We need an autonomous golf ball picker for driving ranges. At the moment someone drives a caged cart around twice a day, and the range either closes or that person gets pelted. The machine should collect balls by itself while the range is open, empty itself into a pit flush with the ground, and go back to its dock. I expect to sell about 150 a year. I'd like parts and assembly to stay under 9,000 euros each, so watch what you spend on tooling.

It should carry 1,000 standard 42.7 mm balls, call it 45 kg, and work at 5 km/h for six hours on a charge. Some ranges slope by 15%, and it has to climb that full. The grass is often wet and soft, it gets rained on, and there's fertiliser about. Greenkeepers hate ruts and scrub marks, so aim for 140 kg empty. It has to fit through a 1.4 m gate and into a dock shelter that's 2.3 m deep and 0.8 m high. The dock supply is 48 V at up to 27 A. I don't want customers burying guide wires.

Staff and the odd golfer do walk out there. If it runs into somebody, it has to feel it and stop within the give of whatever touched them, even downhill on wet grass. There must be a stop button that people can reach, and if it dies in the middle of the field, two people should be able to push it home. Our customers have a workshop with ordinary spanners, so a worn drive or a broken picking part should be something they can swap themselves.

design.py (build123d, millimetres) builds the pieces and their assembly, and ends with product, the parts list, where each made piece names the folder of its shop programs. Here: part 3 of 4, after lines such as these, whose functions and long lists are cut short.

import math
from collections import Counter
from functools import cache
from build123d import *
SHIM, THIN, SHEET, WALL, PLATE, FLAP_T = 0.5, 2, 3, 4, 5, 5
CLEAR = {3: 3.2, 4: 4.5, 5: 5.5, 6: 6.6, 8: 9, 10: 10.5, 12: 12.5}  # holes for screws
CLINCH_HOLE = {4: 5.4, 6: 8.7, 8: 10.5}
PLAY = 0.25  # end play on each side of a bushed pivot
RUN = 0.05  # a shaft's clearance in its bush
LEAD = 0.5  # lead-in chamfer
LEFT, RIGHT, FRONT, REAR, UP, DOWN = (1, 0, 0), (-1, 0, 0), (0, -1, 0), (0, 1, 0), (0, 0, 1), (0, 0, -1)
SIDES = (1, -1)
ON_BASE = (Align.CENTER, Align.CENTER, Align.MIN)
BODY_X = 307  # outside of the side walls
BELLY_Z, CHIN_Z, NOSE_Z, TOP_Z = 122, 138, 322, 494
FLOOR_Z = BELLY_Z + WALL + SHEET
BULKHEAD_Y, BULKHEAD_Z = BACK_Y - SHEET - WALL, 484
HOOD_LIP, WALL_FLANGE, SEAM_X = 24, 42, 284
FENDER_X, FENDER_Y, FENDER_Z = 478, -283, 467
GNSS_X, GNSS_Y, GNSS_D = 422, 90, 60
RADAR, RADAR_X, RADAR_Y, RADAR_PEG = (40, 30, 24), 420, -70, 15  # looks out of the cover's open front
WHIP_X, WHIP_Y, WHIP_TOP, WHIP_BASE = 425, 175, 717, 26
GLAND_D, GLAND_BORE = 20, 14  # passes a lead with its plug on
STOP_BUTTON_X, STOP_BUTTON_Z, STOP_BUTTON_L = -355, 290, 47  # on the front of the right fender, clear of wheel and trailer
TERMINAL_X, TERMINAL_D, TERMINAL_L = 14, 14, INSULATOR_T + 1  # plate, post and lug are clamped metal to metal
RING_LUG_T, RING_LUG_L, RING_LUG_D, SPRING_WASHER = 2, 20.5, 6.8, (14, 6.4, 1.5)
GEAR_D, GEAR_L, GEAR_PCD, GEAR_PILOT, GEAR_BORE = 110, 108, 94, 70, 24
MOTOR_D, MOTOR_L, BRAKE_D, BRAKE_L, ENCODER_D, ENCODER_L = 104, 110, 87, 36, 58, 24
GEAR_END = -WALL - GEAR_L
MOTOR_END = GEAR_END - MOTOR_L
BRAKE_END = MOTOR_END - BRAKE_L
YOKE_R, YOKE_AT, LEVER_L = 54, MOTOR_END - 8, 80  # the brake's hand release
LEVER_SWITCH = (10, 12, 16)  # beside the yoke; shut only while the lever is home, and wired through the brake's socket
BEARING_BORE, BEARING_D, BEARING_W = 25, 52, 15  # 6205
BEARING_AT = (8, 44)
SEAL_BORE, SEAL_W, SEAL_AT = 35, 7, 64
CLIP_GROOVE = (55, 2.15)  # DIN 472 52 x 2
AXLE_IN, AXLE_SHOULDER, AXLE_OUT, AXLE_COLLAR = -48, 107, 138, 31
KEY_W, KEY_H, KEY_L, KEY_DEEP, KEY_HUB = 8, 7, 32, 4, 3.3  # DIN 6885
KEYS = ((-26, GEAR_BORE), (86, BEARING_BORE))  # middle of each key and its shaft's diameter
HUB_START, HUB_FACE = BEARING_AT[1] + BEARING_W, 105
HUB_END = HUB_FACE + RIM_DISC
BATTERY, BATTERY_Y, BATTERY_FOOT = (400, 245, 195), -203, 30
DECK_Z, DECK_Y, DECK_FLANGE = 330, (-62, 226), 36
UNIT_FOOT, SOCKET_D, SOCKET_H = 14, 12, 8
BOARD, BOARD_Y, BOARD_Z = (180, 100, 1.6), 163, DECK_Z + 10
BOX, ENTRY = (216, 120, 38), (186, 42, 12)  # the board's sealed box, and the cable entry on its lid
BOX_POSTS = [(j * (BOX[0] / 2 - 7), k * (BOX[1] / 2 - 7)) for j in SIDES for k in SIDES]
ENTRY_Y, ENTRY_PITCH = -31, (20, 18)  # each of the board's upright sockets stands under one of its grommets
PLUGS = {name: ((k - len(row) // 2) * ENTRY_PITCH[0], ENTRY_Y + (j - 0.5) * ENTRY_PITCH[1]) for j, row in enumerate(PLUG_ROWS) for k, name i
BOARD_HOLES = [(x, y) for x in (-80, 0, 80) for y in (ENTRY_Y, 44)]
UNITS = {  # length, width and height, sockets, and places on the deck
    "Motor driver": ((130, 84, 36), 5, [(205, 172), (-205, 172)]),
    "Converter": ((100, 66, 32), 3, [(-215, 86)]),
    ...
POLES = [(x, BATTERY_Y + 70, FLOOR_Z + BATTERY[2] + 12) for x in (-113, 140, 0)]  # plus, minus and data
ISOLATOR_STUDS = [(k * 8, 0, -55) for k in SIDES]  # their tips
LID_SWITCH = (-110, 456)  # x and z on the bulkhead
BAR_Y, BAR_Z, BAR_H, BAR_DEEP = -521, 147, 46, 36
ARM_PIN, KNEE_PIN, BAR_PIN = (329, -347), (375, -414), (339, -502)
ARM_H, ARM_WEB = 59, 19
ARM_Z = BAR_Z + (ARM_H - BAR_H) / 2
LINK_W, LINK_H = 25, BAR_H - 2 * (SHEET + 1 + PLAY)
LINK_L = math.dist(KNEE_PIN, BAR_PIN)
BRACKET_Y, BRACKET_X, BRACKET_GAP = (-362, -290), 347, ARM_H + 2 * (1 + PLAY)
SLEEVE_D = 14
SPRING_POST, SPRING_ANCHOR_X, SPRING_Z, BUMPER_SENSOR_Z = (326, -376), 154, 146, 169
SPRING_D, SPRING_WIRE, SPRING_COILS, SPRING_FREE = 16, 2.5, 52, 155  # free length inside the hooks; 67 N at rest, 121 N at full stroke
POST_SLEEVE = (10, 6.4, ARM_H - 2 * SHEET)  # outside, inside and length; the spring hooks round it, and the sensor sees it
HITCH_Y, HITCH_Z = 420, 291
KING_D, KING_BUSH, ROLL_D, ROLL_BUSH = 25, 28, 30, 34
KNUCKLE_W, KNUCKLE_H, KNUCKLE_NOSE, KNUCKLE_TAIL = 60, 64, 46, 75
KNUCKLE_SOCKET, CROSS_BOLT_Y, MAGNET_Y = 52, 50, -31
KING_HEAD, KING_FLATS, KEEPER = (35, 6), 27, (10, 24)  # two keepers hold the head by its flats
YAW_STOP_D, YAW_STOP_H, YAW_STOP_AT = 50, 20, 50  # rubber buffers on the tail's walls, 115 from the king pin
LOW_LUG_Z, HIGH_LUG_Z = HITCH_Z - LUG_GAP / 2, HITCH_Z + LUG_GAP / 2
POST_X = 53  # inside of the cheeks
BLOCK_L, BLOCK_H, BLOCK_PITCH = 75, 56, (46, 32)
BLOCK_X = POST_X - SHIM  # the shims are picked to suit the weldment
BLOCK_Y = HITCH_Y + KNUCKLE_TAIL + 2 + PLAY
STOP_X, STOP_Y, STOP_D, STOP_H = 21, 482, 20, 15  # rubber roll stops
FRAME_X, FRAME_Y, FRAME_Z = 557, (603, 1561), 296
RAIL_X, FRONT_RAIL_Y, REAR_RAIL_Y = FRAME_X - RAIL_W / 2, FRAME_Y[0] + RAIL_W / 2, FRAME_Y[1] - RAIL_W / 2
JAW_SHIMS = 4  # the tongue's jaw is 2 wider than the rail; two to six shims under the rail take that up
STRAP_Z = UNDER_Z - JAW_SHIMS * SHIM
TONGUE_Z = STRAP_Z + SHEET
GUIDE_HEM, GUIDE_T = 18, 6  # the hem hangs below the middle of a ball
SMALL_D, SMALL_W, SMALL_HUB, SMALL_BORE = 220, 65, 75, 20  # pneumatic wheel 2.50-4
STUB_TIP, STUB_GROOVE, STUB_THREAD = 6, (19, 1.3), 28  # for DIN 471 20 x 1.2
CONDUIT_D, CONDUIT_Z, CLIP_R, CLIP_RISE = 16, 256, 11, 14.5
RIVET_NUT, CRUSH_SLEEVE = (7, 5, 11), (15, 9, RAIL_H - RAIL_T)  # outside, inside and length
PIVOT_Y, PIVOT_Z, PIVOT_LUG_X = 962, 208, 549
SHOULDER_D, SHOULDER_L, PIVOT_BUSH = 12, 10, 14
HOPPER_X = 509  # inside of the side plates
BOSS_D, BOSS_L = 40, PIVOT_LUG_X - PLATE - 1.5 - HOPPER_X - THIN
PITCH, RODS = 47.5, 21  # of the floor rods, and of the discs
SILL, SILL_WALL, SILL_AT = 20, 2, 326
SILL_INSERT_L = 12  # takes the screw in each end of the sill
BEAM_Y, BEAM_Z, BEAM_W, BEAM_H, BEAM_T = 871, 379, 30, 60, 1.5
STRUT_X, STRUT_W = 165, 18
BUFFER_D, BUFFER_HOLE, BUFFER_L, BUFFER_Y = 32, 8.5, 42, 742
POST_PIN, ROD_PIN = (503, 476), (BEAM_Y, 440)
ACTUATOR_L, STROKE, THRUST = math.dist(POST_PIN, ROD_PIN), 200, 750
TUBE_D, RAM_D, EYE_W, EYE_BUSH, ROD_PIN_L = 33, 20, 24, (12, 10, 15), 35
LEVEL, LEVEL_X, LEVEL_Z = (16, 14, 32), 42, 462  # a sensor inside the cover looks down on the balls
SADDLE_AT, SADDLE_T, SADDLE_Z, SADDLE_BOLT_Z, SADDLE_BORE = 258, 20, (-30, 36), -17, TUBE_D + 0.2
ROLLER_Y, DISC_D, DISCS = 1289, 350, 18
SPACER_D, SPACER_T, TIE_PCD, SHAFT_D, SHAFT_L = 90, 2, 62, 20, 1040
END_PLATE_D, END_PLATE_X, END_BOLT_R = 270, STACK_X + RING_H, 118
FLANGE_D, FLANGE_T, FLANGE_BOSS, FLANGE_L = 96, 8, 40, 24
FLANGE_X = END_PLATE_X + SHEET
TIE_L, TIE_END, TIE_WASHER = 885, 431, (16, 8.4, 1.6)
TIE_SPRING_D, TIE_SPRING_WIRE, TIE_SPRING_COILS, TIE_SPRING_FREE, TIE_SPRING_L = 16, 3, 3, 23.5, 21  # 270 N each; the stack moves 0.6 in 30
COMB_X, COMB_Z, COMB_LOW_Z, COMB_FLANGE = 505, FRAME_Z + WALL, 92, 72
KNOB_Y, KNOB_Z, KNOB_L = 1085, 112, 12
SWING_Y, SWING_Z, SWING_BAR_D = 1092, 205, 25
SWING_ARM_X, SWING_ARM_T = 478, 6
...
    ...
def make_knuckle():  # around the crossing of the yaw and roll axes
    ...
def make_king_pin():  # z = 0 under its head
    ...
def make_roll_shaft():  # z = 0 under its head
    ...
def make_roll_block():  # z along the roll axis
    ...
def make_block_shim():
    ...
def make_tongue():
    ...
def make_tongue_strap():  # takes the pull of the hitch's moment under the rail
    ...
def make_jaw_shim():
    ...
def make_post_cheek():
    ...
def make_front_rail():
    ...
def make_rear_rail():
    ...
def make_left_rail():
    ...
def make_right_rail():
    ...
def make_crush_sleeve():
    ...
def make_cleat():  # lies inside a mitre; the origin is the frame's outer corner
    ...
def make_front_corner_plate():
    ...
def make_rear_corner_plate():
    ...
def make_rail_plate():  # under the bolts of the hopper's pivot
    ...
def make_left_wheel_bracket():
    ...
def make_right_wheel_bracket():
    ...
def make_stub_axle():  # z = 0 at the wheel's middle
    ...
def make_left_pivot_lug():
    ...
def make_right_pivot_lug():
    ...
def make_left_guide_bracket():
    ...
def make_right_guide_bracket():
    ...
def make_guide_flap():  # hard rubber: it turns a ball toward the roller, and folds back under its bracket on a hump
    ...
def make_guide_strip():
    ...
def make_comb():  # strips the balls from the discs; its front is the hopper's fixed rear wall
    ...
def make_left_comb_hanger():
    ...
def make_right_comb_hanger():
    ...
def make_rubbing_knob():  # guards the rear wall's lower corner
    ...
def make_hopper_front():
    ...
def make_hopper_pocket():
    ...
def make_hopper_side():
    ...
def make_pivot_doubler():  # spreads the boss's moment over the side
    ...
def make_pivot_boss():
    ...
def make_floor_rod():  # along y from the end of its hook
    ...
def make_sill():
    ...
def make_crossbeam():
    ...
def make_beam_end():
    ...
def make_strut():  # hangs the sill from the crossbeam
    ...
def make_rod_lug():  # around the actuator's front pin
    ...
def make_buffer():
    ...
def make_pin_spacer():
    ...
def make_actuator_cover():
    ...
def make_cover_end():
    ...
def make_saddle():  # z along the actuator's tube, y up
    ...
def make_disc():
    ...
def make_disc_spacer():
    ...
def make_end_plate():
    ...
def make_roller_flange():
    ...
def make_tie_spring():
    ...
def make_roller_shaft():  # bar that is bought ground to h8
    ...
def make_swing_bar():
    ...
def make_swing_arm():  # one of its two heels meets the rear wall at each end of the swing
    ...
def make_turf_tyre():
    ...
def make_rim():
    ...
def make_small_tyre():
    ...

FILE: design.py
def make_small_rim():
    with BuildPart() as rim:
        steps((100, -24, 24), (122, 24, 26.5), (122, -26.5, -24))
        steps((95, 2, 26.5), (95, -26.5, -2), mode=Mode.SUBTRACT)
        steps((52, 1 - SMALL_HUB / 2, SMALL_HUB / 2 - 1))
        with BuildSketch():
            with PolarLocations(39, 4, 45):
                RegularPolygon(7.5, 6)
        extrude(amount=8, both=True)
        steps((43, -SMALL_HUB / 2, SMALL_HUB / 2), (47, SMALL_HUB / 2 - 15, SMALL_HUB / 2), (47, -SMALL_HUB / 2, 15 - SMALL_HUB / 2), mode=Mode.SUBTRACT)
    return rim.part


def make_small_bearings():  # both bearings of a wheel and the tube between them
    hub = SMALL_HUB / 2
    with BuildPart() as bearings:
        steps((25, -hub, hub), (47 - RUN, hub - 14.9, hub - 1), (47 - RUN, 1 - hub, 14.9 - hub))
        steps((SMALL_BORE, -hub, hub), mode=Mode.SUBTRACT)
    return bearings.part


def make_gearbox():
    with BuildPart() as gearbox:
        steps((GEAR_PILOT - RUN, -WALL, -1.5), (GEAR_D, -30, -WALL), (GEAR_D - 6, GEAR_END + 14, -30), (GEAR_D, GEAR_END, GEAR_END + 14))
        steps((44.1, -54.1, 0), (84.1, -70.1, -54), (16, GEAR_END, -70), mode=Mode.SUBTRACT)
        bore(ring(GEAR_PCD, 4, 0, -WALL), 8, 20)
    return gearbox.part


def make_gearbox_output():
    with BuildPart() as output:
        steps((44, -54.1, -2), (84, -70, -54.1))
        steps((GEAR_BORE, AXLE_IN - 2, 0), mode=Mode.SUBTRACT)
        with Locations((0, 0, AXLE_IN - 2)):
            Box(GEAR_BORE / 2 + KEY_HUB, KEY_W, -AXLE_IN, align=(Align.MIN, Align.CENTER, Align.MIN), mode=Mode.SUBTRACT)
    return output.part


def make_motor_stator():
    with BuildPart() as stator:
        steps((MOTOR_D - 8, MOTOR_END, GEAR_END), (MOTOR_D, GEAR_END - 12, GEAR_END), (MOTOR_D, MOTOR_END, MOTOR_END + 12))
        with Locations((0, 0, MOTOR_END)):
            with PolarLocations(MOTOR_D / 2 - 4, 16):
                Box(7, 3, MOTOR_L, align=ON_BASE)  # cooling ribs
        with Locations((0, MOTOR_D / 2, (GEAR_END + MOTOR_END) / 2)):
            Box(40, 16, 50)  # plug socket
        steps((55, MOTOR_END + 15, GEAR_END - 15), (14.1, MOTOR_END, GEAR_END), mode=Mode.SUBTRACT)
    return stator.part


def make_motor_rotor():
    with BuildPart() as rotor:
        steps((14, BRAKE_END - 12, -70.5), (54, MOTOR_END + 15.2, GEAR_END - 15.2), (64, MOTOR_END - 10, MOTOR_END - 4))
    return rotor.part


def make_brake():
    with BuildPart() as brake:
        steps((BRAKE_D, BRAKE_END, MOTOR_END))
        steps((65, MOTOR_END - 10.2, MOTOR_END - 3.8), (16, BRAKE_END, MOTOR_END), mode=Mode.SUBTRACT)
        with Locations((0, BRAKE_D / 2, BRAKE_END + 12)):
            Box(16, 10, 14)
        with Locations(YOKE):
            Box(20, 12, YOKE_R - 38, align=(Align.CENTER, Align.CENTER, Align.MAX))
        with Locations(YOKE * Pos(10, 0, -2)):
            Box(*LEVER_SWITCH, align=(Align.MIN, Align.CENTER, Align.MAX))
        bore([YOKE], 6, 10)
    return brake.part


def make_release_lever():
    with BuildPart() as lever:
        steps((6, -8, 0), (9, 0, LEVER_L))
        with Locations((0, 0, LEVER_L)):
            Sphere(10)
    return lever.part


def make_encoder():
    with BuildPart() as encoder:
        steps((ENCODER_D, BRAKE_END - ENCODER_L, BRAKE_END))
        chamfer(circles(encoder, (ENCODER_D, BRAKE_END - ENCODER_L)), 3)
        steps((15, BRAKE_END - 14, BRAKE_END), mode=Mode.SUBTRACT)
        with Locations((0, ENCODER_D / 2, BRAKE_END - ENCODER_L / 2)):
            Box(16, 10, 12)
    return encoder.part


def make_actuator_body():  # along y from its rear pin
    with BuildPart() as body:
        with BuildSketch(Plane.XZ.offset(-18)):
            with Locations((0, -23.5)):
                RectangleRounded(48, 81, 14)
        extrude(amount=-42)
        with BuildSketch(Plane.YZ):
            Circle(12)
            Rectangle(20, 24, align=(Align.MIN, Align.CENTER))
        extrude(amount=EYE_W / 2, both=True)
        with Locations(at((0, 60, 0), REAR)):
            Cylinder(TUBE_D / 2, ACTUATOR_L - 90, align=ON_BASE)
        with Locations(at((0, 60, -41), REAR)):
            Cylinder(22, 95, align=ON_BASE)  # motor
        bore([at((0, ACTUATOR_L - 30, 0), REAR)], RAM_D + 0.2, ACTUATOR_L - 95)
        bore([at((EYE_W / 2, 0, 0), LEFT)], 10.2, EYE_W)
    return body.part


def make_actuator_rod():
    with BuildPart() as rod:
        with Locations(at((0, 66, 0), REAR)):
            Cylinder(RAM_D / 2, ACTUATOR_L - 54, align=ON_BASE)
        chamfer(rod.edges().group_by(Axis.Y)[-1], 2)
        bore([at((RAM_D / 2, ACTUATOR_L, 0), LEFT)], EYE_BUSH[0], RAM_D)
    return rod.part


# ================================================================ bought: bearings, bushes and seals
def annulus(d, hole, height):
    with BuildPart() as washer:
        steps((d, 0, height))
        steps((hole, 0, height), mode=Mode.SUBTRACT)
    return washer.part


def make_bush(hole, d, length, collar, t):  # the flange stands on z = 0
    with BuildPart() as bush:
        steps((collar, 0, t), (d, t - length, 0))
        chamfer(circles(bush, (d, t - length)), LEAD)
        steps((hole, t - length, t), mode=Mode.SUBTRACT)
    return bush.part


def make_circlip(groove, wide, t):  # wide is negative in a bore
    r, gap = groove / 2, groove / 6
    with BuildPart() as clip:
        with BuildSketch():
            Circle(max(r, r + wide))
            Circle(min(r, r + wide), mode=Mode.SUBTRACT)
            with Locations(*[Rot(0, 0, k * 18) * Pos(r + 0.8 * wide, 0) for k in SIDES]):
                Circle(0.75 * abs(wide))
                Circle(0.33 * abs(wide), mode=Mode.SUBTRACT)  # for the pliers
            Rectangle(groove, gap, align=(Align.MIN, Align.CENTER), mode=Mode.SUBTRACT)
        extrude(amount=t)
    return clip.part


def make_shaft_seal():
    with BuildPart() as seal:
        add(annulus(BEARING_D, SEAL_BORE, SEAL_W))
        with BuildSketch():
            Circle(BEARING_D / 2 - 2)
            Circle(SEAL_BORE / 2 + 2, mode=Mode.SUBTRACT)
        extrude(amount=SEAL_W - 2, mode=Mode.SUBTRACT)
    return seal.part


def make_key():
    with BuildPart() as key:
        with BuildSketch():
            SlotOverall(KEY_L, KEY_W)
        extrude(amount=KEY_H)
    return key.part


def make_unit_housing():
    with BuildPart() as housing:
        with BuildSketch():
            Circle(30)
            with GridLocations(UNIT_BOLTS, 0, 2, 1):
                Circle(11.5)
            make_hull()
        extrude(amount=UNIT_FLANGE)
        with Locations((0, 0, UNIT_FLANGE)):
            Cone(28, 27, 13.5, align=ON_BASE)
        steps((47, 0, 6), (28.3, 0, 26), (40.1, 11, 19), (47, 24, 26), mode=Mode.SUBTRACT)
        bore([Pos(k * UNIT_BOLTS / 2, 0, UNIT_FLANGE) for k in SIDES], 12, UNIT_FLANGE)
    return housing.part


def make_unit_ring():
    with BuildPart() as inner:
        steps((28.2, 2.3, 33.3))
        chamfer(inner.edges().filter_by(GeomType.CIRCLE), 0.6)
        steps((40, 11.05, 18.95))  # the balls
        steps((SHAFT_D + 0.02, 0, 34), mode=Mode.SUBTRACT)
        bore(GRUBS, 6, 6)
    return inner.part


def make_rubber_stop(d, high, stud, length):
    with BuildPart() as stop:
        steps((d, 0, high), (stud, -length, 0))
    return stop.part


def make_grommet(hole, cable, rim):  # the panel lies below z = 0
    with BuildPart() as grommet:
        steps((rim, 0, 2), (rim, -SHEET - 2, -SHEET))
        fillet(grommet.edges().filter_by(GeomType.CIRCLE), 0.8)
        steps((hole, -SHEET, 0))
        steps((cable, -SHEET - 2, 2), mode=Mode.SUBTRACT)
        fillet(circles(grommet, (cable, 2), (cable, -SHEET - 2)), 0.4)
    return grommet.part


def make_gland():
    with BuildPart() as gland:
        steps((GLAND_D, -10, 0), (19, 5, 7), (25, 7, 27))
        hexagon(24, 0, 5)
        chamfer(circles(gland, (25, 27)), 3)
        steps((GLAND_BORE, -10, 27), mode=Mode.SUBTRACT)
    return gland.part


def make_conduit_clip():
    r = CLIP_R
    with BuildPart() as clip:
        with BuildSketch(Plane.XZ):
            with Locations((0, r)):
                Circle(r)
            Rectangle(CLIP_RISE + 6, 1.6, align=(Align.MIN, Align.MIN))
            with Locations((0, r)):
                Circle(CONDUIT_D / 2 + 0.1, mode=Mode.SUBTRACT)
        extrude(amount=7, both=True)
        bore([Pos(CLIP_RISE, 0, 1.6)], CLEAR[5], 1.6)
        bore([Pos(CLIP_RISE, 0, 2 * r)], 10, 2 * r - 1.6)
    return clip.part


# ================================================================ bought: electrics
def make_battery():
    length, width, height = BATTERY
    with BuildPart() as battery:
        Box(*BATTERY, align=ON_BASE)
        fillet(battery.edges().filter_by(Axis.Z), 8)
        Box(length + 2 * BATTERY_FOOT, width - 20, WALL, align=ON_BASE)
        with Locations(*[(x, y - BATTERY_Y, height) for x, y, _ in POLES]):
            Cylinder(11, 12, align=ON_BASE)  # shrouded terminals
        bore([Pos(0, -BATTERY_Y, -FLOOR_Z) * place for place in BATTERY_BOLTS.places], CLEAR[8], WALL)
    return battery.part


def sockets(name):
    """The tops of a module's keyed sockets, along its front edge."""
    (length, width, height), count, _ = UNITS[name]
    return [Vector((k + 0.5 - count / 2) * length / count, 12 - width / 2, height + SOCKET_H) for k in range(count)]


def make_unit(name, ribs=0):
    """A sealed module on two feet."""
    length, width, height = UNITS[name][0]
    with BuildPart() as unit:
        Box(length, width, height, align=ON_BASE)
        fillet(unit.edges().filter_by(Axis.Z), 4)
        Box(length + 2 * UNIT_FOOT, min(width - 10, 40), SHEET, align=ON_BASE)
        if ribs:
            with Locations((0, 24, height)):
                with GridLocations(length / (ribs + 1), 0, ribs, 1):
                    Box(5, width, 16, mode=Mode.SUBTRACT)
        with Locations(*sockets(name)):
            Cylinder(SOCKET_D / 2, SOCKET_H, align=(Align.CENTER, Align.CENTER, Align.MAX))
        bore([Pos(k * (length + UNIT_FOOT) / 2, 0, SHEET) for k in SIDES], CLEAR[4], SHEET)
    return unit.part


def make_board_box():
    length, width, height = BOX
    with BuildPart() as box:
        with BuildSketch():
            RectangleRounded(length, width, 7)
        extrude(amount=height)
        with BuildSketch(Plane.XY.offset(SHEET)):
            Rectangle(length - 2 * SHEET, width - 2 * SHEET)
            with Locations(*BOX_POSTS):
                Circle(6.5, mode=Mode.SUBTRACT)
        extrude(amount=height, mode=Mode.SUBTRACT)
        Box(length + 2 * UNIT_FOOT, 40, SHEET, align=ON_BASE)
        with Locations(*BOARD_HOLES):
            Cylinder(3, BOARD_Z - DECK_Z, align=ON_BASE)
        bore([Pos(x, y, BOARD_Z - DECK_Z) for x, y in BOARD_HOLES], 3, 8)
        bore([Pos(x, y, height) for x, y in BOX_POSTS], 4, 10)
        bore([Pos(k * (length + UNIT_FOOT) / 2, 0, SHEET) for k in SIDES], CLEAR[4], SHEET)
    return box.part


def make_box_lid():  # its gasket and grommets are drawn as part of it
    with BuildPart() as lid:
        with BuildSketch():
            RectangleRounded(*BOX[:2], 7)
        extrude(amount=SHEET)
        with BuildSketch(Plane.XY.offset(SHEET)):
            with Locations((0, ENTRY_Y)):
                RectangleRounded(*ENTRY[:2], 4)
        extrude(amount=ENTRY[2])
        bore([Pos(x, y, SHEET + ENTRY[2]) for x, y in PLUGS.values()], 7, SHEET + ENTRY[2])
        bore([Pos(x, y, SHEET) for x, y in BOX_POSTS], CLEAR[4], SHEET)
    return lid.part


def make_ring_lug():  # the wire leaves along x
    with BuildPart() as lug:
        with BuildSketch():
            Circle(5.5)
            Rectangle(RING_LUG_L / 2, 11, align=(Align.MIN, Align.CENTER))
            Circle(3.2, mode=Mode.SUBTRACT)
        extrude(amount=RING_LUG_T)
        with Locations(at((RING_LUG_L, 0, RING_LUG_D / 2), RIGHT)):
            Cylinder(RING_LUG_D / 2, RING_LUG_L - 9, align=ON_BASE)
    return lug.part


def make_radar():
    with BuildPart() as radar:
        Box(*RADAR, align=ON_BASE)
        fillet(radar.edges().filter_by(Axis.Y), 3)
        steps((12, -12, 0))
        with Locations(*[(k * RADAR_PEG, 0, -SHEET) for k in SIDES]):
            Cylinder(2, SHEET, align=ON_BASE)
        with Locations(at((0, -RADAR[1] / 2, RADAR[2] / 2), FRONT)):
            Cone(9, 7, 4, align=ON_BASE)  # lens
    return radar.part


def make_level_sensor():  # its back lies on y = 0, and it looks down
    with BuildPart() as sensor:
        Box(*LEVEL, align=(Align.CENTER, Align.MAX, Align.CENTER))
        bore([LEVEL_SENSOR.inverse() * seat * Rot(180, 0, 0) for seat in LEVEL_SCREWS.seats()], 4, 10)
    return sensor.part


def make_gnss_antenna():
    with BuildPart() as antenna:
        steps((GNSS_D, 0, 24), (12, -12, 0))
        fillet(circles(antenna, (GNSS_D, 24)), 6)
    return antenna.part


def make_whip_aerial():
    top = WHIP_TOP - FENDER_Z
    with BuildPart() as whip:
        steps((12, -12, 0), (WHIP_BASE, 0, 22), (12, 22, 50), (4, 50, top - 20), (7, top - 20, top))
        chamfer(circles(whip, (WHIP_BASE, 22), (12, 50)), 3)
    return whip.part


def make_proximity_sensor():  # its face is at z = 0
    with BuildPart() as sensor:
        steps((12, -70, 0), (9, -76, -70))
    return sensor.part


def make_hitch_sensor():
    with BuildPart() as sensor:
        Box(26, 18, 18, align=ON_BASE)
        with BuildSketch():
            SlotCenterToCenter(38, 12)
        extrude(amount=5)
        bore([Pos(k * 19, 0, 5) for k in SIDES], CLEAR[4], 5)
    return sensor.part


def make_lid_switch():  # its back lies on y = 0; the hood holds its plunger down
    with BuildPart() as switch:
        Box(32, 16, 30, align=(Align.CENTER, Align.MAX, Align.CENTER))
        with Locations((0, -8, 15)):
            Cylinder(4, TOP_Z - SHEET - LID_SWITCH[1] - 15, align=ON_BASE)
        bore([at((k * 10, 0, 0), REAR) for k in SIDES], 4, 10)
    return switch.part


def make_sill_insert():  # its gripping ribs are left off
    with BuildPart() as insert:
        with BuildSketch():
            RectangleRounded(SILL - 2 * SILL_WALL, SILL - 2 * SILL_WALL, 1)
            Circle(3, mode=Mode.SUBTRACT)
        extrude(amount=-SILL_INSERT_L)
    return insert.part


def make_lid_gasket():
    with BuildPart() as gasket:
        with BuildSketch(Plane.YZ):
            with Locations((BULKHEAD_Y - SHEET / 2, BULKHEAD_Z)):
                RectangleRounded(10, 2 * (TOP_Z - SHEET - BULKHEAD_Z + 2.7), 2)  # the hood squeezes its bulb by 2.7
                Rectangle(SHEET - 0.4, 12, align=(Align.CENTER, Align.MAX), mode=Mode.SUBTRACT)  # its jaws grip the bulkhead
        extrude(amount=BODY_X - WALL_FLANGE, both=True)
    return gasket.part


def make_isolator():  # the panel lies below z = 0
    with BuildPart() as isolator:
        steps((40, -43, -PLATE), (22, -PLATE, 12), (18, 12, 30))
        with Locations((0, 0, 24)):
            Box(20, 5, 16, align=ON_BASE)  # its key
        with Locations(*ISOLATOR_STUDS):
            Cylinder(SOCKET_D / 2, 12, align=ON_BASE)
    return isolator.part


def make_stop_button():
    with BuildPart() as button:
        steps((22, -STOP_BUTTON_L, 0), (29.5, 0, 11), (18, 11, 20), (40, 20, 39))
        fillet(circles(button, (40, 39)), 8)
    return button.part


def make_trailer_socket():
    with BuildPart() as socket:
        steps((20, -22, 0), (27, 0, 10))
        steps((16, 2, 10), mode=Mode.SUBTRACT)
    return socket.part


def make_trailer_plug():
    with BuildPart() as plug:
        steps((16, 2, 10), (25, 10, 24), (21, 24, 34))
        with Locations(PLUG_BRANCH):
            Cylinder(7.5, 20, align=(Align.CENTER, Align.CENTER, Align.MAX))
    return plug.part


def make_earthing_brush():  # x up
    with BuildPart() as brush:
        with Locations((-14, 0, -SHEET)):
            Box(48, 24, 12, align=(Align.CENTER, Align.CENTER, Align.MAX))
        with Locations(*[at((-38, k * 5, -SHEET - 6), RIGHT) for k in SIDES]):
            Cylinder(1.25, 50, align=ON_BASE)
        bore([Pos(0, 0, -SHEET)], 6, 12)
    return brush.part


# ================================================================ bought: fasteners
HEX = {6: (10, 4), 8: (13, 5.3), 10: (16, 6.4), 12: (18, 7.5)}  # across flats, height
BUTTON = {3: (5.6, 2.4, 2), 4: (7.6, 2.2, 2.5), 5: (9.5, 2.75, 3), 6: (10.5, 3.3, 4), 8: (14, 4.4, 5)}  # head, height, key
NUT = {5: (8, 4.7, 6.2), 6: (10, 5.2, 7), 8: (13, 6.8, 9.2), 10: (16, 8.4, 11.4), 12: (18, 10.8, 14.4), 16: (24, 14.8, 19.6)}  # across flats, hexagon, height
CLINCH = {4: (7.9, 2), 6: (11, 4), 8: (12.7, 5.5)}


def hexagon(flats, low, high, mode=Mode.ADD):
    with BuildSketch(Plane.XY.offset(low)) as sketch:
        RegularPolygon(flats / 2, 6, major_radius=False)
    extrude(sketch.sketch, amount=high - low, mode=mode)


def make_nut(d, flats, high, top=None):
    with BuildPart() as nut:
        hexagon(flats, 0, high)
        if top:
            steps((0.9 * flats, high, top))
        steps((d, 0, top or high), mode=Mode.SUBTRACT)
    return nut.part

@cache
def make_fastener(name):
    kind, _, size = name.rpartition(" M")
    d, length = (*(int(n) for n in size.split("x")), 0)[:2]
    if kind == "Lock nut":
        return make_nut(d, *NUT[d])
    with BuildPart() as screw:
        if kind == "Clinch nut":
            steps((CLINCH_HOLE[d], -0.9, 0), (CLINCH[d][0], 0, CLINCH[d][1]))
            steps((d, -0.9, CLINCH[d][1]), mode=Mode.SUBTRACT)
            return screw.part
        steps((d, -length, 0))
        if kind == "Hex bolt":
            hexagon(HEX[d][0], 0, HEX[d][1])
        elif kind == "Flange bolt":
            hexagon(HEX[d][0], 0, 1.1 * d)
            steps((2 * d + 2.2, 0, 1.5))
        elif kind == "Cap screw":
            steps((1.5 * d + 1, 0, d))
            hexagon(d - 2, d / 2, d, Mode.SUBTRACT)
        elif kind != "Set screw":
            head, high, key = BUTTON[d]
            steps((head, 0, high))
            fillet(circles(screw, (head, high)), 0.7 * high)
            hexagon(key, high / 3, high, Mode.SUBTRACT)
    return screw.part


def make_shoulder_screw(d, length, thread):  # the shoulder stands on z = 0
    with BuildPart() as screw:
        steps((d - 2, -thread, 0), (d - RUN, 0, length), (d + 6, length, length + d / 2 + 2))
        hexagon(d / 2, length + 3, length + d, Mode.SUBTRACT)
    return screw.part


def copies(piece, places, link=FIXED):
    return [link * place * piece for place in places]


def fasteners(name):
    """Every copy of a screw or nut, in the order of the joints."""
    return copies(make_fastener(name), [joint.link * place for joint in Bolts.every for place in (joint.places if joint.screw == name else joint.seats() if joint.nut == name else [])])


if __name__ == "__main__":
    arms = [Pos(*pin(ARM_PIN, s, ARM_Z)) * HAND[s] for s in SIDES]
    links = [at((Vector(pin(KNEE_PIN, s, BAR_Z)) + Vector(pin(BAR_PIN, s, BAR_Z))) / 2, UP, Vector(pin(BAR_PIN, s, 0)) - Vector(pin(KNEE_PIN, s, 0))) for s in SIDES]
    small_bush_places = [*[link * at((j * LINK_L / 2, 0, k * LINK_H / 2), (0, 0, k)) for link in links for j in SIDES for k in SIDES], *[at(pin(ARM_PIN, s, ARM_Z + k * ARM_H / 2), (0, 0, k)) for s in SIDES for k in SIDES]]
    knuckle_place = Pos(0, HITCH_Y, HITCH_Z)
    block_place = at((0, BLOCK_Y + BLOCK_L / 2, HITCH_Z), REAR, LEFT)
    saddle_place = ACTUATOR * at((0, SADDLE_AT, 0), FRONT, LEFT)
    turn_over = {1: FIXED, -1: Pos(0, 0, 2 * FRAME_Z + SHEET) * Rot(0, 180, 0)}
    panel_nuts = [*[place * Pos(0, 0, -SHEET - 4) for place in (*GNSS, WHIP)],
                  *[at((s * x, SPRING_POST[1], BUMPER_SENSOR_Z), (s, 0, 0), UP) for s in SIDES for x in (BODY_X, BODY_X - WALL - 4)],
                  *[TRAILER * at((x, *ROLLER_SENSOR), LEFT) for x in (SWING_ARM_X - 4, SWING_ARM_X + SWING_ARM_T)],
                  *[place * Pos(0, 0, -SHEET - 4) for place in RADARS]]
    king_place = Pos(0, HITCH_Y, HIGH_LUG_Z + PLATE)
    end_washers = [*[drive * Pos(0, 0, HUB_END) for drive in DRIVES], at((0, HITCH_Y, LOW_LUG_Z - PLATE), DOWN)]
    tie_seats, spring_seats = ([end * place for place in ring(TIE_PCD, 3, 0, FLANGE_X + FLANGE_T)] for end in ROLLER)
    tie_washers = [seat * Pos(0, 0, TIE_SPRING_L) for seat in spring_seats]
    ring_lugs = [place * Pos(0, 0, TERMINAL_L) for place in TERMINALS]

    def on_deck(name):
        return [Pos(x, y, DECK_Z) for x, y in UNITS[name][2]]

    assembly = Compound(children=[
        FIXED * make_floor_pan(),  # Floor pan-1
        FIXED * make_left_side_wall(),  # Left side wall-1
        FIXED * make_right_side_wall(),  # Right side wall-1
        FIXED * make_tail_wall(),  # Tail wall-1
        FIXED * make_tail_floor(),  # Tail floor-1
        FIXED * make_hitch_lug(),  # Hitch lug-1
        *copies(make_pin_keeper(), [king_place * Pos(s * (KING_FLATS + KEEPER[0] + 0.4) / 2, 0, 0) for s in SIDES]),  # Pin keeper
        *copies(make_rubber_stop(YAW_STOP_D, YAW_STOP_H, 10, 28), YAW_STOPS),  # Yaw stop
        *copies(make_nut(10, *NUT[10]), [place * Pos(0, 0, -SHEET) * Rot(180, 0, 0) for place in YAW_STOPS]),  # Yaw stop nut
        FIXED * make_hood(),  # Hood-1
        FIXED * make_nose(),  # Nose-1
        FIXED * make_insulator(),  # Insulator-1
        *copies(make_charging_plate(), CONTACTS),  # Charging plate
        *copies(make_terminal_post(), TERMINALS),  # Terminal post
        *copies(make_ring_lug(), ring_lugs),  # Ring lug
        *copies(annulus(*SPRING_WASHER), [place * Pos(0, 0, RING_LUG_T) for place in ring_lugs]),  # Spring washer
        FIXED * make_left_fender(),  # Left fender-1
        FIXED * make_right_fender(),  # Right fender-1
        FIXED * make_left_aerial_cover(),  # Left aerial cover-1
        FIXED * make_right_aerial_cover(),  # Right aerial cover-1
        *copies(make_front_flap(), FLAPS),  # Front flap
        *copies(make_front_strip(), [place * Pos(0, 0, FLAP_T) for place in FLAPS]),  # Front strip
        WHISKER * make_earthing_brush(),  # Earthing brush-1
        *copies(make_gnss_antenna(), GNSS),  # GNSS antenna
        WHIP * make_whip_aerial(),  # Whip aerial-1
        *copies(make_radar(), RADARS),  # Radar
        *copies(make_grommet(GLAND_D, GLAND_BORE, 23), LEAD_GROMMETS),  # Lead grommet

        *copies(make_bearing_housing(), DRIVES),  # Bearing housing
        *copies(make_axle(), DRIVES),  # Axle
        *copies(make_hub(), DRIVES),  # Hub
        *copies(make_key(), [drive * at((d / 2 - KEY_DEEP, 0, z), LEFT, UP) for drive in DRIVES for z, d in KEYS]),  # Key
        *copies(annulus(33.6, BEARING_BORE, BEARING_W), [drive * Pos(0, 0, z) for drive in DRIVES for z in BEARING_AT]),  # Bearing inner ring
        *copies(annulus(BEARING_D, 33.7, BEARING_W), [drive * Pos(0, 0, z) for drive in DRIVES for z in BEARING_AT]),  # Bearing outer ring
        *copies(make_circlip(CLIP_GROOVE[0], -4.4, 2), [drive * Pos(0, 0, HUB_START) for drive in DRIVES]),  # Bore circlip
        *copies(make_shaft_seal(), [drive * Pos(0, 0, SEAL_AT) for drive in DRIVES]),  # Shaft seal
        *copies(annulus(40, 17, 6), end_washers),  # End washer
        *copies(make_nut(16, *NUT[16]), [place * Pos(0, 0, 6) for place in end_washers]),  # End nut
        *copies(make_gearbox(), DRIVES),  # Gearbox
        *copies(make_gearbox_output(), DRIVES),  # Gearbox output
        *copies(make_motor_stator(), MOTORS),  # Motor stator
        *copies(make_motor_rotor(), DRIVES),  # Motor rotor
        *copies(make_brake(), MOTORS),  # Brake
        *copies(make_release_lever(), [motor * YOKE for motor in MOTORS]),  # Release lever
        *copies(make_encoder(), MOTORS),  # Encoder
        *copies(make_rim(), WHEELS),  # Rim
        *copies(make_turf_tyre(), WHEELS),  # Turf tyre

        Pos(0, BATTERY_Y, FLOOR_Z) * make_battery(),  # Battery-1
        FIXED * make_deck(),  # Deck-1
        *copies(make_unit("Motor driver", 9), on_deck("Motor driver")),  # Motor driver
        *copies(make_unit("Converter", 7), on_deck("Converter")),  # Converter
        *copies(make_unit("Computer", 9), on_deck("Computer")),  # Computer
        *copies(make_unit("RTK receiver"), on_deck("RTK receiver")),  # RTK receiver
        *copies(make_unit("Contactor"), on_deck("Contactor")),  # Contactor
        *copies(make_unit("Charge module", 5), on_deck("Charge module")),  # Charge module
        *copies(make_unit("Fuse holder"), on_deck("Fuse holder")),  # Fuse holder
        *copies(make_unit("Converter fuse"), on_deck("Converter fuse")),  # Converter fuse
        BOX_PLACE * make_board_box(),  # Board box-1
        BOX_PLACE * Pos(0, 0, BOX[2]) * make_box_lid(),  # Box lid-1
        Pos(0, BOARD_Y, BOARD_Z) * make_safety_board(),  # Safety board-1
        *copies(make_grommet(32, 26, 36), GROMMETS),  # Grommet
        *copies(make_gland(), [*GLANDS, TAIL_GLAND, STOP_GLAND]),  # Gland
        *copies(make_nut(GLAND_D, 26, 5), [place * Pos(0, 0, -t - 5) for places, t in ((GLANDS, WALL), ([TAIL_GLAND], SHEET), ([STOP_GLAND], WALL)) for place in places]),  # Gland nut
        Pos(LID_SWITCH[0], BULKHEAD_Y - SHEET, LID_SWITCH[1]) * make_lid_switch(),  # Lid switch-1
        FIXED * make_lid_gasket(),  # Lid gasket-1
        ISOLATOR * make_isolator(),  # Isolator-1
        ISOLATOR * make_nut(22, 27, 5),  # Isolator nut-1
        STOP_BUTTON * make_stop_button(),  # Stop button-1
        STOP_BUTTON * Pos(0, 0, -SHEET - 6) * annulus(29, 22, 6),  # Stop button nut-1
        SOCKET * make_trailer_socket(),  # Trailer socket-1
        SOCKET * make_trailer_plug(),  # Trailer plug-1
        SOCKET * Pos(0, 0, -SHEET - 5) * make_nut(20, 24, 5),  # Socket nut-1
        HITCH_SENSOR * make_hitch_sensor(),  # Hitch sensor-1
        *copies(make_proximity_sensor(), BUMPER_SENSORS),  # Bumper sensor
        TRAILER * COUNTER * make_proximity_sensor(),  # Proximity sensor-1
        *copies(make_nut(12, 17, 4), panel_nuts),  # Panel nut

        FIXED * make_bumper_bar(),  # Bumper bar-1
        *copies(make_bumper_link(), links),  # Bumper link
        *copies(make_bumper_arm(), arms),  # Bumper arm
        *copies(make_bumper_bracket(), arms),  # Bumper bracket
        *copies(make_bush(SLEEVE_D, SLEEVE_D + 2, 12, 22, 1), small_bush_places),  # Bumper bush
        *copies(make_bar_sleeve(), [Pos(*pin(BAR_PIN, s, BAR_Z - BAR_H / 2 + SHEET)) for s in SIDES]),  # Bar sleeve
        *copies(make_knee_sleeve(), [Pos(*pin(KNEE_PIN, s, BAR_Z - BAR_H / 2 + SHEET)) for s in SIDES]),  # Knee sleeve
        *copies(make_arm_sleeve(), [Pos(*pin(ARM_PIN, s, ARM_Z - BRACKET_GAP / 2)) for s in SIDES]),  # Arm sleeve
        *copies(make_post_sleeve(), [Pos(*pin(SPRING_POST, s, ARM_Z - POST_SLEEVE[2] / 2)) for s in SIDES]),  # Post sleeve
        *copies(make_bumper_spring(), SPRINGS),  # Bumper spring
        *copies(make_nut(6, *NUT[6]), both([(SPRING_ANCHOR_X, SPRING_POST[1], SPRING_Z + SPRING_D / 2 + 0.5)], UP)),  # Anchor nut

        king_place * Rot(0, 0, 90) * make_king_pin(),  # King pin-1
        TRAILER * knuckle_place * make_knuckle(),  # Knuckle-1
        *copies(make_bush(KING_D, KING_BUSH, 21.5, 35, 1.5), [knuckle_place * at((0, 0, k * KNUCKLE_H / 2), (0, 0, k)) for k in SIDES], TRAILER),  # King bush
        *copies(Solid.make_cylinder(5, 3), [knuckle_place * Pos(0, MAGNET_Y, KNUCKLE_H / 2 - 3), *[ROLLER[0] * Pos(0, 0, END_PLATE_X) * seat for seat in COUNT_SEATS]], TRAILER),  # Magnet
        TRAILER * block_place * Pos(0, 0, BLOCK_L / 2 + 2 + PLAY) * make_roll_shaft(),  # Roll shaft-1
        TRAILER * block_place * make_roll_block(),  # Roll block-1
        *copies(make_bush(ROLL_D, ROLL_BUSH, 26, 42, 2), [block_place * at((0, 0, k * BLOCK_L / 2), (0, 0, k)) for k in SIDES], TRAILER),  # Roll bush
        *copies(make_block_shim(), [at((s * BLOCK_X, BLOCK_Y + BLOCK_L / 2, HITCH_Z), (s, 0, 0), REAR) for s in SIDES], TRAILER),  # Block shim
        TRAILER * make_tongue(),  # Tongue-1
        TRAILER * make_tongue_strap(),  # Tongue strap-1
        *copies(make_jaw_shim(), [Pos(0, FRONT_RAIL_Y, STRAP_Z + k * SHIM) for k in range(JAW_SHIMS)], TRAILER),  # Jaw shim
        *copies(make_post_cheek(), [FIXED, Pos(-2 * POST_X - PLATE, 0, 0)], TRAILER),  # Post cheek
        *copies(make_rubber_stop(STOP_D, STOP_H, 6, 14), both([(STOP_X, STOP_Y, TONGUE_Z)], UP), TRAILER),  # Roll stop
        *copies(make_nut(6, *NUT[6]), both([(STOP_X, STOP_Y, STRAP_Z)], DOWN), TRAILER),  # Stop nut

        TRAILER * make_front_rail(),  # Front rail-1
        TRAILER * make_rear_rail(),  # Rear rail-1
        TRAILER * make_left_rail(),  # Left rail-1
        TRAILER * make_right_rail(),  # Right rail-1
        *copies(make_cleat(), CORNERS, TRAILER),  # Cleat
        *copies(make_front_corner_plate(), turn_over.values(), TRAILER),  # Front corner plate
        *copies(make_rear_corner_plate(), turn_over.values(), TRAILER),  # Rear corner plate
        *copies(make_rail_plate(), turn_over.values(), TRAILER),  # Rail plate
        TRAILER * make_left_wheel_bracket(),  # Left wheel bracket-1
        TRAILER * make_right_wheel_bracket(),  # Right wheel bracket-1
        *copies(make_stub_axle(), SMALL_WHEELS, TRAILER),  # Stub axle
        *copies(make_small_bearings(), SMALL_WHEELS, TRAILER),  # Trailer wheel bearings
        *copies(make_small_rim(), SMALL_WHEELS, TRAILER),  # Trailer rim
        *copies(make_small_tyre(), SMALL_WHEELS, TRAILER),  # Trailer tyre
        *copies(make_circlip(STUB_GROOVE[0], 2.6, 1.2), [place * Pos(0, 0, -SMALL_HUB / 2 - PLAY - 1.25) for place in SMALL_WHEELS], TRAILER),  # Shaft circlip
        TRAILER * make_left_guide_bracket(),  # Left guide bracket-1
        TRAILER * make_right_guide_bracket(),  # Right guide bracket-1

        *copies(make_guide_flap(), GUIDES, TRAILER),  # Guide flap
        *copies(make_guide_strip(), [place * Pos(0, 0, GUIDE_T) for place in GUIDES], TRAILER),  # Guide strip
        TRAILER * make_left_pivot_lug(),  # Left pivot lug-1
        TRAILER * make_right_pivot_lug(),  # Right pivot lug-1
        TRAILER * make_comb(),  # Comb-1
        TRAILER * make_left_comb_hanger(),  # Left comb hanger-1
        TRAILER * make_right_comb_hanger(),  # Right comb hanger-1
        *copies(make_rubbing_knob(), both([(COMB_X, KNOB_Y, KNOB_Z)], LEFT), TRAILER),  # Rubbing knob
        *copies(make_bush(SHOULDER_D, PIVOT_BUSH, 9, 20, 1), both([(PIVOT_LUG_X - PLATE, PIVOT_Y, PIVOT_Z), (COMB_X - WALL, SWING_Y, SWING_Z)], RIGHT), TRAILER),  # Pivot bush
        *copies(make_shoulder_screw(SHOULDER_D, SHOULDER_L, 16), both([(HOPPER_X + THIN + BOSS_L, PIVOT_Y, PIVOT_Z), (SWING_BAR_X, SWING_Y, SWING_Z)], LEFT), TRAILER),  # Shoulder screw
        *copies(make_conduit_clip(), CLIPS, TRAILER),  # Conduit clip
        *copies(annulus(*RIVET_NUT), CLIP_SCREWS.seats(), TRAILER),  # Rivet nut
        *copies(make_crush_sleeve(), [place * Pos(0, 0, -CRUSH_SLEEVE[2]) for place in RAIL_BOLTS], TRAILER),  # Crush sleeve

        TRAILER * make_hopper_front(),  # Hopper front-1
        TRAILER * make_hopper_pocket(),  # Hopper pocket-1
        *copies(make_hopper_side(), [FIXED, Pos(-2 * HOPPER_X - THIN, 0, 0)], TRAILER),  # Hopper side
        *copies(make_pivot_boss(), both([(HOPPER_X + THIN, PIVOT_Y, PIVOT_Z)], LEFT), TRAILER),  # Pivot boss
        *copies(make_pivot_doubler(), both([(HOPPER_X, PIVOT_Y, PIVOT_Z)], RIGHT), TRAILER),  # Pivot doubler
        TRAILER * SILL_PLACE * make_sill(),  # Sill-1
        *copies(make_sill_insert(), [SILL_PLACE * at((s * HOPPER_X, 0, 0), (s, 0, 0), UP) for s in SIDES], TRAILER),  # Sill insert
        *copies(make_floor_rod(), [FLOOR_LINE * Pos((k - RODS // 2) * PITCH, 0, 0) for k in range(RODS)], TRAILER),  # Floor rod
        TRAILER * Pos(0, BEAM_Y, BEAM_Z) * make_crossbeam(),  # Crossbeam-1
        *copies(make_beam_end(), [FIXED, Pos(SHEET - 2 * HOPPER_X, 0, 0)], TRAILER),  # Beam end
        *copies(make_strut(), [Pos(s * STRUT_X, 0, 0) for s in SIDES], TRAILER),  # Strut
        *copies(make_rod_lug(), [Pos(s * (ROD_PIN_L - PLATE - 2 * PLAY) / 2, *ROD_PIN) for s in SIDES], TRAILER),  # Rod lug
        *copies(make_buffer(), both([(HOPPER_X + THIN, BUFFER_Y, FRAME_Z + BUFFER_D / 2)], LEFT), TRAILER),  # Buffer
        TRAILER * ACTUATOR * make_actuator_body(),  # Actuator body-1
        TRAILER * ACTUATOR * make_actuator_rod(),  # Actuator rod-1
        TRAILER * at((-EYE_BUSH[2] / 2, *ROD_PIN), LEFT) * annulus(*EYE_BUSH),  # Eye bush-1
        TRAILER * at((-ROD_PIN_L / 2, *ROD_PIN), LEFT) * make_shoulder_screw(10, ROD_PIN_L, 13),  # Rod pin-1
        TRAILER * at((-ROD_PIN_L / 2, *ROD_PIN), RIGHT) * make_nut(8, *NUT[8]),  # Rod nut-1
        *copies(make_pin_spacer(), both([(EYE_W / 2 + PLAY, *POST_PIN)], LEFT), TRAILER),  # Pin spacer
        TRAILER * saddle_place * make_saddle(),  # Saddle-1
        TRAILER * make_actuator_cover(),  # Actuator cover-1
        TRAILER * make_cover_end(),  # Cover end-1
        TRAILER * LEVEL_SENSOR * make_level_sensor(),  # Level sensor-1

        *copies(make_disc(), [ROLLER[0] * Pos(0, 0, (k - (DISCS - 1) / 2) * PITCH) for k in range(DISCS)], TRAILER),  # Disc
        *copies(make_disc_spacer(), [ROLLER[0] * Pos(0, 0, (k + 1 - DISCS / 2) * PITCH) for k in range(DISCS - 1)], TRAILER),  # Disc spacer
        *copies(make_end_plate(), [end * Pos(0, 0, END_PLATE_X) for end in ROLLER], TRAILER),  # End plate
        *copies(make_roller_flange(), [end * Pos(0, 0, FLANGE_X) for end in ROLLER], TRAILER),  # Roller flange
        *copies(Solid.make_cylinder(4, TIE_L, Plane.XY.offset(-TIE_L)), [ROLLER[0] * place for place in ring(TIE_PCD, 3, 0, TIE_END)], TRAILER),  # Tie rod
        *copies(make_tie_spring(), spring_seats, TRAILER),  # Tie spring
        *copies(annulus(*TIE_WASHER), tie_washers, TRAILER),  # Tie washer
        *copies(make_nut(8, *NUT[8]), [*tie_seats, *[place * Pos(0, 0, TIE_WASHER[2]) for place in tie_washers]], TRAILER),  # Tie nut
        TRAILER * ROLLER[0] * make_roller_shaft(),  # Roller shaft-1
        *copies(make_fastener("Set screw M6x10"), [ROLLER[0] * at((-SHAFT_D / 2 - 10, 0, FLANGE_X + (FLANGE_T + FLANGE_L) / 2), RIGHT), saddle_place * at((0, -TUBE_D / 2 - 10, 0), FRONT)], TRAILER),  # Set screw
        *copies(make_unit_housing(), BEARING_UNITS, TRAILER),  # Bearing unit housing
        *copies(make_unit_ring(), BEARING_UNITS, TRAILER),  # Bearing unit ring
        *copies(make_fastener("Set screw M6x5"), [unit * grub for unit in BEARING_UNITS for grub in GRUBS], TRAILER),  # Grub screw
        *copies(make_swing_arm(), [FIXED, Pos(-2 * SWING_ARM_X - SWING_ARM_T, 0, 0)], TRAILER),  # Swing arm
        TRAILER * at((0, SWING_Y, SWING_Z), LEFT) * make_swing_bar(),  # Swing bar-1

        *fasteners("Button screw M4x10"),  # Button screw M4x10
        *fasteners("Button screw M5x8"),  # Button screw M5x8
        *fasteners("Button screw M5x20"),  # Button screw M5x20
        *fasteners("Button screw M6x10"),  # Button screw M6x10
        *fasteners("Button screw M6x12"),  # Button screw M6x12
        *fasteners("Button screw M6x16"),  # Button screw M6x16
        *fasteners("Button screw M6x20"),  # Button screw M6x20
        *fasteners("Button screw M6x30"),  # Button screw M6x30
        *fasteners("Button screw M6x70"),  # Button screw M6x70
        *fasteners("Button screw M8x25"),  # Button screw M8x25
        *fasteners("Cap screw M8x30"),  # Cap screw M8x30
        *fasteners("Clinch nut M4"),  # Clinch nut M4
        *fasteners("Clinch nut M6"),  # Clinch nut M6
        *fasteners("Clinch nut M8"),  # Clinch nut M8
        *fasteners("Flange bolt M6x12"),  # Flange bolt M6x12
        *fasteners("Hex bolt M6x12"),  # Hex bolt M6x12
        *fasteners("Hex bolt M6x16"),  # Hex bolt M6x16
        *fasteners("Hex bolt M6x40"),  # Hex bolt M6x40
        *fasteners("Hex bolt M8x16"),  # Hex bolt M8x16
        *fasteners("Hex bolt M8x20"),  # Hex bolt M8x20
        *fasteners("Hex bolt M8x25"),  # Hex bolt M8x25
        *fasteners("Hex bolt M8x55"),  # Hex bolt M8x55
        *fasteners("Hex bolt M8x75"),  # Hex bolt M8x75
        *fasteners("Hex bolt M8x80"),  # Hex bolt M8x80
        *fasteners("Hex bolt M10x30"),  # Hex bolt M10x30
        *fasteners("Hex bolt M10x60"),  # Hex bolt M10x60
        *fasteners("Hex bolt M10x75"),  # Hex bolt M10x75
        *fasteners("Hex bolt M10x80"),  # Hex bolt M10x80
        *fasteners("Hex bolt M10x130"),  # Hex bolt M10x130
        *fasteners("Hex bolt M12x25"),  # Hex bolt M12x25
        *fasteners("Hex bolt M12x35"),  # Hex bolt M12x35
        *fasteners("Lock nut M5"),  # Lock nut M5
        *fasteners("Lock nut M6"),  # Lock nut M6
        *fasteners("Lock nut M8"),  # Lock nut M8
        *fasteners("Lock nut M10"),  # Lock nut M10
        *fasteners("Lock nut M12"),  # Lock nut M12
        *fasteners("Pan screw M3x8"),  # Pan screw M3x8
    ])

    # ============================================================ the product
    ALU, BAR, PROFILE, STAINLESS, STEEL = "aluminium 5052-H32", "aluminium 6061-T6", "aluminium 6063-T6", "stainless steel 304", "mild steel S235"
    BRIGHT, POLISHED, DARK = "aluminium", "stainless steel", "#232c3b paint"
    made = [
        (ALU, BRIGHT, "Floor pan, Left side wall, Right side wall, Deck, Front strip, Front corner plate, Rear corner plate, Rail plate, Left guide bracket, Right guide bracket, Guide strip, Comb, Left comb hanger, Right comb hanger, Actuator cover, Cover end, End plate, Swing arm"),
        (ALU, DARK, "Hood, Nose, Left fender, Right fender"),
        (BAR, BRIGHT, "Bearing housing, Bumper link, Knuckle, Roll block, Saddle, Roller flange, Swing bar"),
        (PROFILE, BRIGHT, "Front rail, Rear rail, Left rail, Right rail, Crush sleeve"),
        (PROFILE, "black anodised aluminium", "Disc spacer"),
        (STAINLESS, POLISHED, "Tail wall, Tail floor, Hitch lug, Pin keeper, Axle, Hub, Bar sleeve, Knee sleeve, Arm sleeve, Post sleeve, Bumper spring, King pin, Roll shaft, Block shim, Tongue, Tongue strap, Jaw shim, Post cheek, Cleat, Left wheel bracket, Right wheel bracket, Stub axle, "
                              "Left pivot lug, Right pivot lug, Hopper front, Hopper pocket, Hopper side, Pivot boss, Pivot doubler, Sill, Floor rod, Crossbeam, Beam end, Strut, Rod lug, Roller shaft, Tie spring"),
        (STEEL, "zinc steel", "Bumper bar, Bumper arm, Bumper bracket"),
        ("copper", "nickel", "Charging plate, Terminal post"),
        ("PC", "#e4e6ee plastic", "Left aerial cover, Right aerial cover"),
        ("rubber EPDM", "black rubber", "Front flap, Guide flap"),
        ("acetal (POM)", "white plastic", "Buffer, Pin spacer, Rubbing knob"),
        ("acetal (POM)", "black plastic", "Insulator"),
        ("HDPE", "black plastic", "Disc"),
        ("FR4", "green plastic", "Safety board"),
    ]
    pieces = {name: {"folder": name.lower().replace(" ", "_"), "material": material, "finish": finish} for material, finish, names in made for name in names.split(", ")}

    def thread(d, pitch, start, end, male=False):
        return {"male": male, "d": d, "pitch": pitch, "from": list(start), "to": list(end)}

    def tapped(places, d, pitch, depth):
        return [thread(d, pitch, place.position, (place * Pos(0, 0, -depth)).position) for place in places]

    def buy(name, what, material, finish, grams, **more):
        pieces[name] = {"bought": what, "material": material, "finish": finish, "grams": grams, **more}

    STANDARDS = {"Hex bolt": "ISO4017", "Button screw": "ISO7380", "Cap screw": "ISO4762", "Pan screw": "ISO7045", "Lock nut": "ISO7040", "Clinch nut": "CLINCH"}
    standard = {name: f"{STANDARDS[name.rpartition(' ')[0]]} {name.rpartition(' ')[2]}" for name in Bolts.count if name != HOOD_BOLTS.screw}
    standard |= {"End nut": "ISO7040 M16", "Stop nut": "ISO7040 M6", "Anchor nut": "ISO7040 M6", "Tie nut": "ISO7040 M8", "Rod nut": "ISO7040 M8", "Yaw stop nut": "ISO7040 M10",
                 "Tie rod": f"ROD M8x{TIE_L}", "Tie washer": "ISO7089 M8", "Set screw": "ISO4026 M6x10", "Grub screw": "ISO4026 M6x5"}
    pieces |= {name: {"bought": size, "material": "stainless steel A2", "finish": POLISHED} for name, size in standard.items()}
    pieces |= {"Bearing inner ring": {"bought": "BEARING 6205"}, "Bearing outer ring": {"bought": "BEARING 6205"}, "Magnet": {"bought": "MAGNET 10x3"}}

    GEARMOTOR = "brushless gear motor 48 V 500 W 3000 rpm, planetary gearbox 45:1 with hollow shaft 24, 4 N m spring brake 24 V with latching hand release and positive-break lever switch, encoder, IP65"
    buy("Gearbox", GEARMOTOR, "aluminium and steel", BRIGHT, 3100, threads=tapped(ring(GEAR_PCD, 4, 0, -WALL), 8, 1.25, 18))
    buy("Gearbox output", GEARMOTOR, "steel", "steel", 900)
    buy("Motor stator", GEARMOTOR, "aluminium, electrical steel and copper", "black paint", 2700)
    buy("Motor rotor", GEARMOTOR, "steel and magnets", "steel", 1200)
    buy("Brake", GEARMOTOR, "steel", "zinc steel", 900, threads=tapped([YOKE], 6, 1, 10))
    buy("Release lever", f"screw-in hand lever M6 x {LEVER_L} with ball knob", "zinc-plated steel and PA6", "red plastic", 45, threads=[thread(6, 1, (0, 0, 0), (0, 0, -8), True)])
    buy("Encoder", GEARMOTOR, "PA6", "black plastic", 120)
    TURF_WHEEL = "tubeless turf wheel 16 x 6.50-8, rim 8 x 5.375, 4 holes on 101.6, 280 kg"
    buy("Rim", TURF_WHEEL, STEEL, "silver paint", 2100)
    buy("Turf tyre", TURF_WHEEL, "rubber", "black rubber", 2900)
    SMALL_WHEEL = "trolley wheel with grey 2.50-4 air tyre, 220 x 65, ball bearings for a 20 mm axle, 75 kg"
    buy("Trailer rim", SMALL_WHEEL, STEEL, "silver paint", 780)
    buy("Trailer wheel bearings", SMALL_WHEEL, "bearing steel", "steel", 242)
    buy("Trailer tyre", SMALL_WHEEL, "rubber", "#9097a3 rubber", 650)
    LINEAR = f"electric linear actuator 24 V 3 A, {THRUST} N, 20 mm/s, stroke {STROKE}, self-locking, end switches, position signal, overload cut-out, IP66"
    buy("Actuator body", LINEAR, "aluminium and zinc", "black paint", 1450)
    buy("Actuator rod", LINEAR, "stainless steel", "chrome", 450)
    UCFL = "zinc-plated two-bolt flange ball bearing unit, size 204, for a 20 mm shaft"
    buy("Bearing unit housing", UCFL, "cast iron", "zinc steel", 388)
    buy("Bearing unit ring", UCFL, "bearing steel 100Cr6", "bright steel", 72, threads=tapped(GRUBS, 6, 1, 5))
    for name, size, grams in (("Bumper bush", "14 x 16 x 12, flange 22", 1.1), ("Pivot bush", "12 x 14 x 9, flange 20", 0.8), ("King bush", "25 x 28 x 21.5, flange 35", 4.6), ("Roll bush", "30 x 34 x 26, flange 42", 9)):
        buy(name, f"flanged plain bush {size}, plastic", "filled pa6 with solid lubricant", "dark grey plastic", grams)
    buy("Grommet", "rubber grommet for a 32 mm hole, 32 x 26, 3 mm panel", "rubber", "black rubber", 4, flexible=True)
    buy("Lead grommet", f"rubber grommet for a {GLAND_D} mm hole, {GLAND_D} x {GLAND_BORE}, 3 mm panel", "rubber", "black rubber", 1.5, flexible=True)
    buy("Gland", f"IP68 cable gland M{GLAND_D} x 1.5 with slit sealing inserts for one to three leads", "PA6", "black plastic", 11, threads=[thread(GLAND_D, 1.5, (0, 0, 0), (0, 0, -10), True)])
    buy("Gland nut", f"gland lock nut M{GLAND_D} x 1.5", "PA6", "black plastic", 2, threads=[thread(GLAND_D, 1.5, (0, 0, 0), (0, 0, 5))])
    buy(HOOD_BOLTS.screw, "hexagon flange bolt DIN 6921 M6 x 12, A2-70", "stainless steel A2", POLISHED, 7.5, threads=[thread(6, 1, (0, 0, 0), (0, 0, -HOOD_BOLTS.length), True)])
    buy("Spring washer", "conical spring washer DIN 6796 M6, 6.4 x 14 x 1.5", "stainless steel A2", POLISHED, 1.4)
    buy("Ring lug", "crimped ring lug DIN 46234 for 10 mm2, M6, tinned copper", "copper", "tin", 3.6)
    buy("Clinch nut M8", "self-clinching nut M8 with a knurled shank, for a 10.5 mm hole", "stainless steel A2", POLISHED, 3.5, threads=[thread(8, 1.25, (0, 0, -0.9), (0, 0, CLINCH[8][1]))])
    buy("End washer", "heavy washer DIN 7349 M16, 17 x 40 x 6", "stainless steel A2", POLISHED, 49)
    buy("Sill insert", f"drive-in threaded insert M6 for square tube {SILL} x {SILL_WALL}", "stainless steel A2", POLISHED, 21, threads=[thread(6, 1, (0, 0, 0), (0, 0, -SILL_INSERT_L))])
    buy("Rivet nut", "flush blind rivet nut M5 for a 7 mm hole", "stainless steel A2", POLISHED, 1.6, threads=[thread(5, 0.8, (0, 0, 0), (0, 0, RIVET_NUT[2]))])
    buy(POST_BOLT.screw, "hexagon bolt ISO 4014 M10 x 130 with a plain shank, A2-70", "stainless steel A2", POLISHED, 90, threads=[thread(10, 1.5, (0, 0, -98), (0, 0, -POST_BOLT.length), True)])
    buy("Eye bush", "plain bush 10 x 12 x 15, sintered bronze", "sintered bronze", "bronze", 3.5)
    buy("Rod pin", f"shoulder screw ISO 7379, shoulder 10 x {ROD_PIN_L}, thread M8", "stainless steel A2", POLISHED, 38, threads=[thread(8, 1.25, (0, 0, 0), (0, 0, -13), True)])
    # The body sheds rain and drains at its corners and spring holes. Battery, drives, modules and the board's box are each sealed.
    buy("Lid gasket", "push-on edge seal with a bulb of foam rubber, for 3 mm sheet", "foam", "black rubber", 35, flexible=True)
    buy("Key", "parallel key DIN6885 A 8 x 7 x 32, steel C45", "steel C45", "steel", 13)
    buy("Bore circlip", "circlip DIN 472 for a 52 mm bore", "spring steel", "blackened steel", 8, flexible=True)
    buy("Shaft circlip", "circlip DIN 471 for a 20 mm shaft, zinc flake coated", "spring steel", "zinc steel", 1.3, flexible=True)
    buy("Shaft seal", "rotary shaft seal 35 x 52 x 7, type AS, nbr", "rubber", "black rubber", 18)
    buy("Shoulder screw", "shoulder screw 12 x 10, M10, ISO 7379, A2", "stainless steel A2", POLISHED, 31, threads=[thread(10, 1.5, (0, 0, 0), (0, 0, -16), True)])
    buy("Roll stop", "rubber buffer 20 x 15, M6 stud", "rubber on steel", "black rubber", 13, threads=[thread(6, 1, (0, 0, 0), (0, 0, -14), True)])
    buy("Yaw stop", f"rubber buffer {YAW_STOP_D} x {YAW_STOP_H}, 70 Shore A, M10 stud", "rubber on steel", "black rubber", 95, threads=[thread(10, 1.5, (0, 0, 0), (0, 0, -28), True)])
    buy("Conduit clip", "P-clip 16 mm, band 14 wide, M5", "PA6", "black plastic", 3)
    buy("Battery", "lithium iron phosphate battery 48 V 50 Ah, 80 A, with protection board, thermistor and state of charge on isolated CAN, IP65", "steel case", "dark grey paint", 24000)
    buy("Motor driver", "brushless motor driver 48 V, 15 A rated, 30 A peak, isolated CAN, safe torque off, 24 V inputs for forward enable and full speed, IP65", "aluminium", "black anodised aluminium", 450)
    buy("Converter", "isolated DC-DC converter 48 V to 24 V, 10 A, fused, IP67", "aluminium", BRIGHT, 380)
    buy("Computer", "sealed computer 24 V 12 W with LTE modem, inertial sensor and CAN", "aluminium", "dark grey paint", 520)
    buy("RTK receiver", "sealed dual-antenna RTK GNSS receiver, 5 V 2 W", "aluminium", "#2a5caa paint", 110)
    buy("Contactor", "sealed contactor 48 V 100 A with precharge, coil 24 V 4 W", "PA6-GF30", "black plastic", 190)
    buy("Fuse holder", "sealed fuse holder with MIDI fuse 58 V 60 A", "PA6-GF30", "black plastic", 45)
    buy("Converter fuse", "sealed fuse holder with blade fuse 58 V 10 A", "PA6-GF30", "black plastic", 30)
    buy("Charge module", "sealed ideal diode module 60 V 40 A, with an isolated signal of input voltage", "aluminium", "black anodised aluminium", 160)
    buy("Board box", f"enclosure {BOX[0]} x {BOX[1]}, IP66", "die-cast aluminium", "grey paint", 440, threads=tapped([Pos(x, y, BOARD_Z - DECK_Z) for x, y in BOARD_HOLES], 3, 0.5, 8) + tapped([Pos(x, y, BOX[2]) for x, y in BOX_POSTS], 4, 0.7, 10))
    buy("Box lid", f"gasketed enclosure lid {BOX[0]} x {BOX[1]} with a split entry for {len(PLUGS)} leads, IP66", "die-cast aluminium and PA6", "grey paint", 300)
    buy("Isolator", "battery isolator key switch 48 V 100 A, M22 neck", "PA6-GF30", "black plastic", 130, threads=[thread(22, 1.5, (0, 0, 12), (0, 0, -PLATE), True)])
    buy("Isolator nut", "panel nut M22 x 1.5", "nickel-plated brass", "nickel", 9, threads=[thread(22, 1.5, (0, 0, 0), (0, 0, 5))])
    buy("Lid switch", "sealed plunger switch 24 V 2 A, 3 mm overtravel", "PA6", "black plastic", 25, threads=tapped([at((k * 10, 0, 0), REAR) for k in SIDES], 4, 0.7, 9))
    buy("Hitch sensor", "Hall position sensor 5 V for a magnet on an arc of 40 mm, IP67", "PA6-GF30", "black plastic", 20)
    buy("Earthing brush", "anti-static earthing brush", "zinc and copper", "zinc steel", 70, threads=tapped([Pos(0, 0, -SHEET)], 6, 1, 12))
    buy("GNSS antenna", "multiband GNSS antenna 60 mm, M12 stud", "ASA", "black plastic", 130, threads=[thread(12, 1, (0, 0, 0), (0, 0, -12), True)])
    buy("Whip aerial", "whip aerial 250 mm, M12 stud", "stainless steel and PA6", "black plastic", 70, threads=[thread(12, 1, (0, 0, 0), (0, 0, -12), True)])
    buy("Proximity sensor", "magnetic proximity sensor M12 x 1, 24 V, switches at 2 mT (26 mm from a 10 x 3 magnet), IP67", "nickel-plated brass", "nickel", 35, threads=[thread(12, 1, (0, 0, 0), (0, 0, -70), True)])
    buy("Bumper sensor", "inductive safety sensor M12 x 1, 24 V, 4 mm range, two self-testing OSSD outputs of 100 mA, PL d, IP67", "nickel-plated brass", "nickel", 38, threads=[thread(12, 1, (0, 0, 0), (0, 0, -70), True)])
    buy("Radar", "60 GHz obstacle radar, 24 V 2 W, 120 degrees wide, 0.2 to 6 m, CAN, a contact that is shut while its field is clear, IP67, M12 stud", "PBT-GF30", "black plastic", 55, threads=[thread(12, 1, (0, 0, 0), (0, 0, -12), True)])
    buy("Level sensor", "time-of-flight distance sensor 24 V, 30 to 500 mm, switching output, IP67", "PBT-GF30", "black plastic", 14, threads=tapped([at((0, 0, k * 10), REAR) for k in SIDES], 4, 0.7, 9))
    buy("Panel nut", "panel nut M12 x 1", "nickel-plated brass", "nickel", 4, threads=[thread(12, 1, (0, 0, 0), (0, 0, 4))])
